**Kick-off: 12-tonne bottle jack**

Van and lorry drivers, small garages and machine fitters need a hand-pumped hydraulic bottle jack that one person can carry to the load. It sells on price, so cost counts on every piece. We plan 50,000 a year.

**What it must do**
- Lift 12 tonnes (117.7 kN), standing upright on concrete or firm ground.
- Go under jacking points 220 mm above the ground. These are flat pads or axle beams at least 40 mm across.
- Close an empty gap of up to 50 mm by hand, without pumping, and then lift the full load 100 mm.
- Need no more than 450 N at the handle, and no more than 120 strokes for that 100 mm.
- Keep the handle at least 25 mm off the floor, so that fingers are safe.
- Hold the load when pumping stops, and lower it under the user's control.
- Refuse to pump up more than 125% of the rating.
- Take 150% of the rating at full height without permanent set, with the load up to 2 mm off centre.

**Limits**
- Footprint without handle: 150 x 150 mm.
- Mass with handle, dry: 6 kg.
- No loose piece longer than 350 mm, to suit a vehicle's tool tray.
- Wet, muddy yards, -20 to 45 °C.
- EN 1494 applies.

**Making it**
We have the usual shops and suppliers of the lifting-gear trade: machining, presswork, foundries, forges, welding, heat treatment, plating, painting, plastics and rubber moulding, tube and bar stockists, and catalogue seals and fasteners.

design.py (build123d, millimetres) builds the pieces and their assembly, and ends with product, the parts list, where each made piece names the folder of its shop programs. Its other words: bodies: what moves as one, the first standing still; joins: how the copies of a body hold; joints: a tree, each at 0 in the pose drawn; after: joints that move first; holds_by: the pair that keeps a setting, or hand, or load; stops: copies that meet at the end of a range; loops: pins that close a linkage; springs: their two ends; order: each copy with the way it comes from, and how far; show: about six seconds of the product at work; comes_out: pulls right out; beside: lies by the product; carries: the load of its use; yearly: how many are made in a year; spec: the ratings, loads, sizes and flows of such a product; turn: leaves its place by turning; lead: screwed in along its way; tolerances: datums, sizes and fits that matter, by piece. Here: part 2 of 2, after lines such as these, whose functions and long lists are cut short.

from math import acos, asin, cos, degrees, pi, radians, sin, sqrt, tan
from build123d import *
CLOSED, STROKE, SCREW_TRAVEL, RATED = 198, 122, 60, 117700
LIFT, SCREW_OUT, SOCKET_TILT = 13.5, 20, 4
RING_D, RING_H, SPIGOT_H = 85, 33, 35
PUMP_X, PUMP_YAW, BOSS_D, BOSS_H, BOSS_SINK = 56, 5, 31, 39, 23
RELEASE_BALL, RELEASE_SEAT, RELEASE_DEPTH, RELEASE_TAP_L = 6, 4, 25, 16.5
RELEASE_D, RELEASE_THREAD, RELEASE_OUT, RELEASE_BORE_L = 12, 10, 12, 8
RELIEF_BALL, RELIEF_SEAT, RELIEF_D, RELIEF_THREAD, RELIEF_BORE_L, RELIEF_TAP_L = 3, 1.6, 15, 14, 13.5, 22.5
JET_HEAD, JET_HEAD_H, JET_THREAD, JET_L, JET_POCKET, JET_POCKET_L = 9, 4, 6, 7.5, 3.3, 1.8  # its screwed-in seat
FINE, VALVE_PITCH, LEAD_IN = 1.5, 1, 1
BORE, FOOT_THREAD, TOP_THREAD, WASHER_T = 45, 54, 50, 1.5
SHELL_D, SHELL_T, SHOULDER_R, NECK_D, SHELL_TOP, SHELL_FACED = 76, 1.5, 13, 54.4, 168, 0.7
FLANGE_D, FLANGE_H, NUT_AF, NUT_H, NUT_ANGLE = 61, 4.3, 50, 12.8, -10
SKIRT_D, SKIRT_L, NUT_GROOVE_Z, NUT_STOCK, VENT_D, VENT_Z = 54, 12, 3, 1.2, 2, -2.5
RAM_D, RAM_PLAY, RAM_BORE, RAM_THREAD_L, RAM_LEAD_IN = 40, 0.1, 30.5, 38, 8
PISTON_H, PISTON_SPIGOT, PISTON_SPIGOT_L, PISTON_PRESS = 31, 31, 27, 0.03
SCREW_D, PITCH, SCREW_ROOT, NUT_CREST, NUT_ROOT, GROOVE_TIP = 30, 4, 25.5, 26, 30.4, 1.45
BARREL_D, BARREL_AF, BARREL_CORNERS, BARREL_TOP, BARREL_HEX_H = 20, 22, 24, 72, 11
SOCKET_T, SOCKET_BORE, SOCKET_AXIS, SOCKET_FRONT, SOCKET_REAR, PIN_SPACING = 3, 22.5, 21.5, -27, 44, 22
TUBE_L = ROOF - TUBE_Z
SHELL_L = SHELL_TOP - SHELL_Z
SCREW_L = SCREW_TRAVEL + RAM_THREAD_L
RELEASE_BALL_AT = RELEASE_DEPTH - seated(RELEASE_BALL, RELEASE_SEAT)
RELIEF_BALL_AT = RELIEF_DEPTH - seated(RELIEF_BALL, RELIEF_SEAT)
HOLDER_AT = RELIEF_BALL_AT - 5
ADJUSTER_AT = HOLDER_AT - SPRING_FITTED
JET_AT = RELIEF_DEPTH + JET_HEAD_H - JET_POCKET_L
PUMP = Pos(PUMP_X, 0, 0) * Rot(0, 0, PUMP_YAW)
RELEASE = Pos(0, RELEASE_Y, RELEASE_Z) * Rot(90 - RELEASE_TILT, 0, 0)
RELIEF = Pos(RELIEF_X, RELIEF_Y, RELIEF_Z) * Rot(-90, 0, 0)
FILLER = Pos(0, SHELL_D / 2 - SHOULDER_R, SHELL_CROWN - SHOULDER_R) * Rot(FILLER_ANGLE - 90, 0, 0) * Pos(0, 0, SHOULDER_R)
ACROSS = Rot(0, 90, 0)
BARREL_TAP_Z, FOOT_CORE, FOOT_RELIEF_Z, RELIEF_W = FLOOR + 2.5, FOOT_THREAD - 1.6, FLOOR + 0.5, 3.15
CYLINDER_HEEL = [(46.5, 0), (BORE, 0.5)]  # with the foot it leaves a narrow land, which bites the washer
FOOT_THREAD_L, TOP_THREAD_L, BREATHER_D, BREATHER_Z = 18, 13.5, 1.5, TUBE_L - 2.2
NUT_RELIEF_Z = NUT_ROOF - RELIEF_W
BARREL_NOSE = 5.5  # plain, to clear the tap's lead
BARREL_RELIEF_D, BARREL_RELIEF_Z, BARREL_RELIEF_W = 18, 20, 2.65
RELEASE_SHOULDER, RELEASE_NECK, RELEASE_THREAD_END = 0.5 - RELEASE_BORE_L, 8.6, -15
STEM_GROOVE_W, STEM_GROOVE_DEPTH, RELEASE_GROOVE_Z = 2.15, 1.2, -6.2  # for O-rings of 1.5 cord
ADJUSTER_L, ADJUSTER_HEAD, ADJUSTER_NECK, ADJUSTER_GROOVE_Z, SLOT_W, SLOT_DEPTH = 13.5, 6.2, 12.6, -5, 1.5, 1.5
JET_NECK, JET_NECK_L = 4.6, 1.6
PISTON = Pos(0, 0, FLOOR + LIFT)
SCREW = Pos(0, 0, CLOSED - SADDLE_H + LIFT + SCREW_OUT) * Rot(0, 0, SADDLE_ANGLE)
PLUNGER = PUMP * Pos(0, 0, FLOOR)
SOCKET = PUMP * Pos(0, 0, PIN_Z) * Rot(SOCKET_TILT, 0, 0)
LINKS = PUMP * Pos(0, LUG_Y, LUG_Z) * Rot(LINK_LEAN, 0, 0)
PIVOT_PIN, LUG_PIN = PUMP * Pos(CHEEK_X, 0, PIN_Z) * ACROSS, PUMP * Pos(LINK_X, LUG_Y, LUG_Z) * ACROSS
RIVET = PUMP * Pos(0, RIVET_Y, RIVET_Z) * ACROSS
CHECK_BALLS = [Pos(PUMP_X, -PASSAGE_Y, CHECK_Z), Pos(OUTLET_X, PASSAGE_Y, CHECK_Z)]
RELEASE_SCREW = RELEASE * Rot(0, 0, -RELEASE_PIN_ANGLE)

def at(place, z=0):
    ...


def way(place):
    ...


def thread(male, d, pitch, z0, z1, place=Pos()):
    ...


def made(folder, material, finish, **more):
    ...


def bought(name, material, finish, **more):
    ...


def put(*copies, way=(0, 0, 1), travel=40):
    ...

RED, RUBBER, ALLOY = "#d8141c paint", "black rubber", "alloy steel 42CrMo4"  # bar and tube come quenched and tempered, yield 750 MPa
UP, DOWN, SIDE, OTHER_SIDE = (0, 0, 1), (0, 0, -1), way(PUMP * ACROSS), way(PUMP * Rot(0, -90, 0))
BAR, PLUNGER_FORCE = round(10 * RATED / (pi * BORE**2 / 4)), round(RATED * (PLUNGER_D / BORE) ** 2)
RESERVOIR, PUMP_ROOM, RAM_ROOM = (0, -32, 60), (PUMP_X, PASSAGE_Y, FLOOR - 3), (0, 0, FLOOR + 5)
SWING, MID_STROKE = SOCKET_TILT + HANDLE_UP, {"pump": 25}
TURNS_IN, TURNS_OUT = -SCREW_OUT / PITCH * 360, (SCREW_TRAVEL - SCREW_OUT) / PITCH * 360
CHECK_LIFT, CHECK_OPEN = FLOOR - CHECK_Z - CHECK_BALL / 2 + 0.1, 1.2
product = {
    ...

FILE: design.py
    "pieces": {
        "Base": made("base", "ductile iron", RED, threads=[
            thread(False, FOOT_THREAD, FINE, SPIGOT_H, FOOT_RELIEF_Z + RELIEF_W), thread(False, BARREL_D, FINE, BOSS_H, BARREL_TAP_Z, PUMP),
            thread(False, RELEASE_THREAD, VALVE_PITCH, -RELEASE_BORE_L - 0.5, -RELEASE_TAP_L, RELEASE), thread(False, RELIEF_THREAD, VALVE_PITCH, -RELIEF_BORE_L - 0.5, -RELIEF_TAP_L, RELIEF),
            thread(False, JET_THREAD, VALVE_PITCH, -JET_AT - 1, -JET_AT - JET_L - 1.5, RELIEF)]),
        "Cylinder": made("cylinder", ALLOY, "steel", threads=[thread(True, FOOT_THREAD, FINE, 0, FOOT_THREAD_L), thread(True, TOP_THREAD, FINE, TUBE_L, TUBE_L - TOP_THREAD_L)]),
        "Cylinder washer": made("cylinder_washer", "copper", "copper"),

        "Shell": made("shell", "steel DC01", RED),
        "Lower gasket": made("lower_gasket", "rubber NBR", RUBBER),
        "Upper gasket": made("upper_gasket", "rubber NBR", "#d8141c plastic"),
        "Top nut": made("top_nut", "steel C45", RED, threads=[thread(False, TOP_THREAD, FINE, -SKIRT_L, NUT_RELIEF_Z)]),
        "Filler plug": made("filler_plug", "rubber NBR", RUBBER),
        "Label": made("label", "PET", "white plastic", flexible=True),
        "Ram": made("ram", ALLOY, "chrome"),
        "Piston": made("piston", ALLOY, "steel"),
        "Guide bush": made("guide_bush", "cast iron", "cast iron"),
        "Extension screw": made("extension_screw", ALLOY, "blackened steel"),
        "Pump barrel": made("pump_barrel", ALLOY, RED, threads=[thread(True, BARREL_D, FINE, BARREL_NOSE, BARREL_RELIEF_Z)]),
        "Plunger": made("plunger", "steel C45", "chrome"),
        "Socket": made("socket", "structural steel S355", RED),
        "Fork": made("fork", "structural steel S355", RED),
        "Link": made("link", "structural steel S355", RED),
        "Spacer": made("spacer", "free-cutting steel 11SMnPb30", RED),
        "Pivot pin": made("pivot_pin", "bolt steel 23MnB4", RED),
        "Lug pin": made("lug_pin", "bolt steel 23MnB4", RED),
        "Rivet": made("rivet", "bolt steel 23MnB4", RED, set=True),
        "Release screw": made("release_screw", "steel C45", RED, threads=[thread(True, RELEASE_THREAD, VALVE_PITCH, RELEASE_THREAD_END, RELEASE_SHOULDER - STEM_GROOVE_W)]),
        "Adjuster": made("adjuster", "steel C45", "zinc steel", threads=[thread(True, RELIEF_THREAD, VALVE_PITCH, -ADJUSTER_L, -ADJUSTER_HEAD - STEM_GROOVE_W)]),
        "Overload seat": made("overload_seat", ALLOY, "steel", threads=[thread(True, JET_THREAD, VALVE_PITCH, -JET_L, -JET_NECK_L)]),
        "Ball holder": made("ball_holder", "cold-heading steel C10C", "steel"),
        "Overload spring": made("overload_spring", "spring steel", "steel"),
        "Handle": made("handle", "structural steel S355", RED),
        "Handle extension": made("handle_extension", "structural steel S355", RED),
        "Passage plug": bought("taper plug M6 keg x 6, DIN 158 thread", "steel", "zinc steel", threads=[thread(True, 6, 1, 0, -6)]),  # set with sealant, and drawn parallel
        "Strainer": bought("mesh strainer 4 x 10", "brass", "brass"),
        "Overload cap": bought("push-in plug for a 15 bore, flange 18", "LDPE", "black plastic"),
        "Check ball": {"bought": "BALL 5"},
        "Release ball": {"bought": "BALL 6"},
        "Overload ball": {"bought": "BALL 3"},
        "Cross pin": {"bought": "ISO2338 4x22", "finish": RED},
        "Release O-ring": bought("ORING 9.5x1.5", "rubber NBR", RUBBER),
        "Adjuster O-ring": bought("ORING 12.5x1.5", "rubber NBR", RUBBER),
        "Ram O-ring": bought("ORING 39.5x2.5", "rubber NBR", RUBBER),
        "Plunger O-ring": bought("ORING 8x1.8", "rubber NBR", RUBBER),  # 90 Shore A
        "Plunger back-up ring": bought("split back-up ring 8.1 x 11 x 1.2", "PTFE", "white plastic", flexible=True),
        "U-cup seal": bought("piston U-cup 45 x 35 x 7, polyurethane", "TPU", "blue plastic"),
        "Piston back-up ring": bought("back-up ring 37 x 45 x 2", "PA6", "white plastic"),
        "Stop washer": bought("ISO 7093 washer 10.5 x 30 x 2.5, 200 HV", "steel", "zinc steel"),
        "Stop screw": {"bought": "ISO4762 M10x16"},  # set with thread lock, since the washer's drag tends to undo it
        "Pump washer": bought("sealing washer 10 x 18 x 1.5", "copper", "copper"),
        "Spring clip": bought("R-clip 1.2 x 22", "spring steel", RED),
    },
    "bodies": {
        "frame": ["Base-1"],  # the lug pin and its clip are free to turn in it
        "ram": ["Ram-1", "Piston-1", "U-cup seal-1", "Piston back-up ring-1", "Guide bush-1"],
        "screw": ["Extension screw-1", "Stop washer-1", "Stop screw-1"],
        "plunger": ["Plunger-1", "Plunger O-ring-1", "Plunger back-up ring-1"],
        "socket": ["Socket-1", "Fork-1", "Rivet-1", "Spacer-1"],  # the spacer is free to turn on the rivet
        "pivot pin": ["Pivot pin-1", "Spring clip-1"],
        "right link": ["Link-1"],
        "left link": ["Link-2"],
        "release screw": ["Release screw-1", "Release O-ring-1", "Cross pin-1"],
        "release ball": ["Release ball-1"],
        "inlet ball": ["Check ball-1"],
        "outlet ball": ["Check ball-2"],
        "overload ball": ["Overload ball-1", "Ball holder-1"],
    },
    "joins": [
        ["Piston-1", "Ram-1", "press"], ["Cross pin-1", "Release screw-1", "press"], ["Cross pin-2", "Handle-1", "press"],
        ["Strainer-1", "Base-1", "press"], ["Overload cap-1", "Base-1", "press"],
        ["Filler plug-1", "Shell-1", "snap"], ["Label-1", "Shell-1", "glue"], ["Socket-1", "Fork-1", "weld"], ["Rivet-1", "Fork-1", "stake"],
        ["Spring clip-1", "Pivot pin-1", "snap"], ["Spring clip-2", "Lug pin-1", "snap"],
    ],
    "joints": [
        {"name": "lift", "type": "slide", "on": "frame", "moves": "ram", "at": at(PISTON), "axis": UP, "range": [-LIFT, STROKE - LIFT],
         "holds_by": ["U-cup seal-1", "Cylinder-1"]},  # the seal's drag holds the bare ram, trapped oil holds the load; the ram can also turn
        {"name": "extend", "type": "screw", "on": "ram", "moves": "screw", "at": at(SCREW), "axis": UP, "pitch": PITCH, "range": [TURNS_IN, TURNS_OUT]},
        {"name": "plunge", "type": "slide", "on": "frame", "moves": "plunger", "at": at(PLUNGER), "axis": UP},
        {"name": "pump", "type": "hinge", "on": "plunger", "moves": "socket", "at": at(SOCKET), "axis": OTHER_SIDE, "range": [0, SWING], "holds_by": "hand"},
        {"name": "pivot pin", "type": "hinge", "on": "socket", "moves": "pivot pin", "at": at(SOCKET), "axis": SIDE},
        *[{"name": body, "type": "hinge", "on": "socket", "moves": body, "at": at(RIVET), "axis": SIDE} for body in ("right link", "left link")],
        {"name": "release", "type": "screw", "on": "frame", "moves": "release screw", "at": at(RELEASE), "axis": way(RELEASE), "pitch": VALVE_PITCH, "range": [0, 8 * 360], "comes_out": True},  # two turns open it fully
        {"name": "release valve", "type": "slide", "on": "frame", "moves": "release ball", "at": at(RELEASE, -RELEASE_BALL_AT), "axis": way(RELEASE),
         "range": [0, 2 * VALVE_PITCH], "after": {"release": 720}, "holds_by": "load"},
        {"name": "inlet valve", "type": "slide", "on": "frame", "moves": "inlet ball", "at": at(CHECK_BALLS[0]), "axis": UP, "range": [0, CHECK_LIFT], "after": MID_STROKE, "holds_by": "load"},
        {"name": "outlet valve", "type": "slide", "on": "frame", "moves": "outlet ball", "at": at(CHECK_BALLS[1]), "axis": UP, "range": [0, CHECK_LIFT], "holds_by": "load"},
        {"name": "overload valve", "type": "slide", "on": "frame", "moves": "overload ball", "at": at(RELIEF, -RELIEF_BALL_AT), "axis": way(RELIEF), "range": [0, 1.5], "holds_by": "load"},  # the spring ends its lift, not a stop
    ],
    "loops": [{"between": [body, "frame"], "at": at(LINKS), "axis": SIDE} for body in ("right link", "left link")],
    "stops": [
        {"joint": "lift", "at": -LIFT, "between": ["Piston-1", "Base-1"]},
        {"joint": "lift", "at": STROKE - LIFT, "between": ["Piston-1", "Top nut-1"]},  # under load the bypass hole ends the lift about 1.5 sooner
        {"joint": "extend", "at": TURNS_IN, "between": ["Extension screw-1", "Ram-1"]},
        {"joint": "extend", "at": TURNS_OUT, "between": ["Stop washer-1", "Ram-1"]},
        {"joint": "pump", "at": 0, "between": ["Plunger-1", "Base-1"]},
        {"joint": "pump", "at": SWING, "between": ["Spacer-1", "Plunger-1"]},
        {"joint": "release", "at": 0, "between": ["Release screw-1", "Release ball-1"]},
    ],
    "springs": [{"copy": "Overload spring-1", "from": ["overload ball", at(RELIEF, -HOLDER_AT)], "to": ["frame", at(RELIEF, -ADJUSTER_AT)]}],
    "beside": ["Handle-1", "Cross pin-2", "Handle extension-1"],

    "order": [
        put("Base-1"),
        put("Passage plug-1", "Passage plug-2", way=(1, 0, 0)),
        put("Strainer-1", "Check ball-1", "Check ball-2"),
        *[put(copy, way=way(RELIEF), travel=65) for copy in ("Overload seat-1", "Overload ball-1", "Ball holder-1", "Overload spring-1")],
        {"group": "adjuster", "steps": [put("Adjuster-1"), put("Adjuster O-ring-1", way=way(RELIEF))]},
        put("@adjuster", way=way(RELIEF)),
        put("Release ball-1", way=way(RELEASE)),
        {"group": "release screw", "steps": [put("Release screw-1"), put("Release O-ring-1", way=way(RELEASE)), put("Cross pin-1", way=way(RELEASE_SCREW * ACROSS))]},
        put("@release screw", way=way(RELEASE)),
        put("Cylinder washer-1", "Pump washer-1", "Lower gasket-1"),
        put("Cylinder-1"),
        {"group": "ram", "steps": [
            put("Ram-1"), put("Extension screw-1", travel=SCREW_L) | {"lead": PITCH, "at": at(SCREW)},
            *[put(copy, way=DOWN, travel=90) for copy in ("Stop washer-1", "Stop screw-1", "Piston-1", "Guide bush-1", "Piston back-up ring-1", "U-cup seal-1")]]},
        put("@ram", travel=150),
        put("Shell-1", travel=220),
        {"group": "top nut", "steps": [put("Top nut-1"), put("Ram O-ring-1"), put("Upper gasket-1", way=DOWN)]},
        put("@top nut", travel=250),
        {"group": "plunger", "steps": [put("Plunger-1"), put("Plunger back-up ring-1", way=DOWN), put("Plunger O-ring-1", way=DOWN)]},
        put("Pump barrel-1"),
        put("@plunger", travel=80),
        {"group": "lever", "steps": [put("Fork-1"), put("Socket-1"), *[put(copy, way=DOWN) for copy in ("Link-1", "Link-2", "Spacer-1")], put("Rivet-1", way=SIDE)]},
        put("@lever", travel=90),
        put("Pivot pin-1", "Lug pin-1", way=SIDE),
        put("Spring clip-1", way=way(PUMP * Rot(90, 0, 0)), travel=20) | {"turn": {"at": at(PIVOT_PIN), "axis": SIDE, "angle": 90}},
        put("Spring clip-2", travel=20),
        put("Filler plug-1", way=way(FILLER)),
        put("Overload cap-1", way=way(RELIEF)),
        put("Label-1", way=(0, -1, 0)),
        put("Handle-1", "Handle extension-1"),
        put("Cross pin-2"),
    ],
    "show": [
        {"move": {"extend": 1440}, "seconds": 1},
        *[step for n in (1, 2, 3, 4) for step in (
            {"move": {"pump": SWING, "inlet valve": CHECK_OPEN, "outlet valve": 0}, "seconds": 0.35},
            {"move": {"pump": 0, "inlet valve": 0, "outlet valve": CHECK_OPEN, "lift": 25 * n}, "seconds": 0.4})],
        {"move": {"release": 720, "release valve": 2, "outlet valve": 0}, "seconds": 0.7},
        {"move": {"lift": 0}, "seconds": 1},
        {"move": {"release": 0, "release valve": 0, "extend": 0}, "seconds": 0.8},
    ],
    "tolerances": {
        "Ram": {"features": [{"at": [PISTON_SPIGOT / 2, 0, PISTON_SPIGOT_L / 2], "size": "JS6"}]},  # the piston's press fit stays between 0.014 and 0.046 tight
        "Piston": {"features": [{"at": [(PISTON_SPIGOT + PISTON_PRESS) / 2, 0, PISTON_H + PISTON_SPIGOT_L / 2], "size": "js6"}]},
        "Top nut": {"features": [{"at": [RAM_D / 2, 0, NUT_H - 3], "size": "H8"}]},  # the ram stays free where the press fit swells it
        "Cylinder": {"datums": [[CYLINDER_HEEL[0][0] / 2 + 0.5, 0, 0]], "features": [{"at": [BORE / 2 + 1, 0, TUBE_L], "place": 0.05}]},  # these two lengths set the gaskets' squeeze
        "Shell": {"datums": [[(SHELL_D - SHELL_T) / 2, 0, 0]], "features": [{"at": [NECK_D / 2 + 1, 0, SHELL_L], "place": 0.1}]},
    },
    "carries": [{"on": ["Extension screw-1"], "newtons": RATED}],  # through ram, piston and oil to the floor of the base
    "spec": {
        "size": [None, None, CLOSED + LIFT + SCREW_OUT],
        "work": [{"drive": "lift", "by": "fluid", "out": "lift", "travel": STROKE, "newtons": RATED}],  # 120 strokes of the pump drive it
        "loads": [{"in": "Cylinder-1", "bar": BAR}, {"in": "Pump barrel-1", "bar": BAR}, {"joint": "pump", "newton_metres": PLUNGER_FORCE * PIN_SPACING / 1000}],
        "flows": [
            {"of": "oil", "bar": 1, "in": RESERVOIR, "out": PUMP_ROOM, "open": MID_STROKE | {"inlet valve": CHECK_OPEN}, "shut": MID_STROKE | {"inlet valve": 0}, "bore": 1},
            {"of": "oil", "bar": BAR, "in": PUMP_ROOM, "out": RAM_ROOM, "open": {"outlet valve": CHECK_OPEN}, "shut": {"outlet valve": 0}, "bore": 1},
            {"of": "oil", "bar": BAR, "in": RAM_ROOM, "out": RESERVOIR, "open": {"release": 720, "release valve": 2}, "shut": {"release": 0}, "bore": 1},
            {"of": "oil", "bar": BAR, "in": PUMP_ROOM, "out": RESERVOIR, "open": {"overload valve": 1.5}, "shut": {"overload valve": 0}, "bore": 0.5},
        ],
    },
}
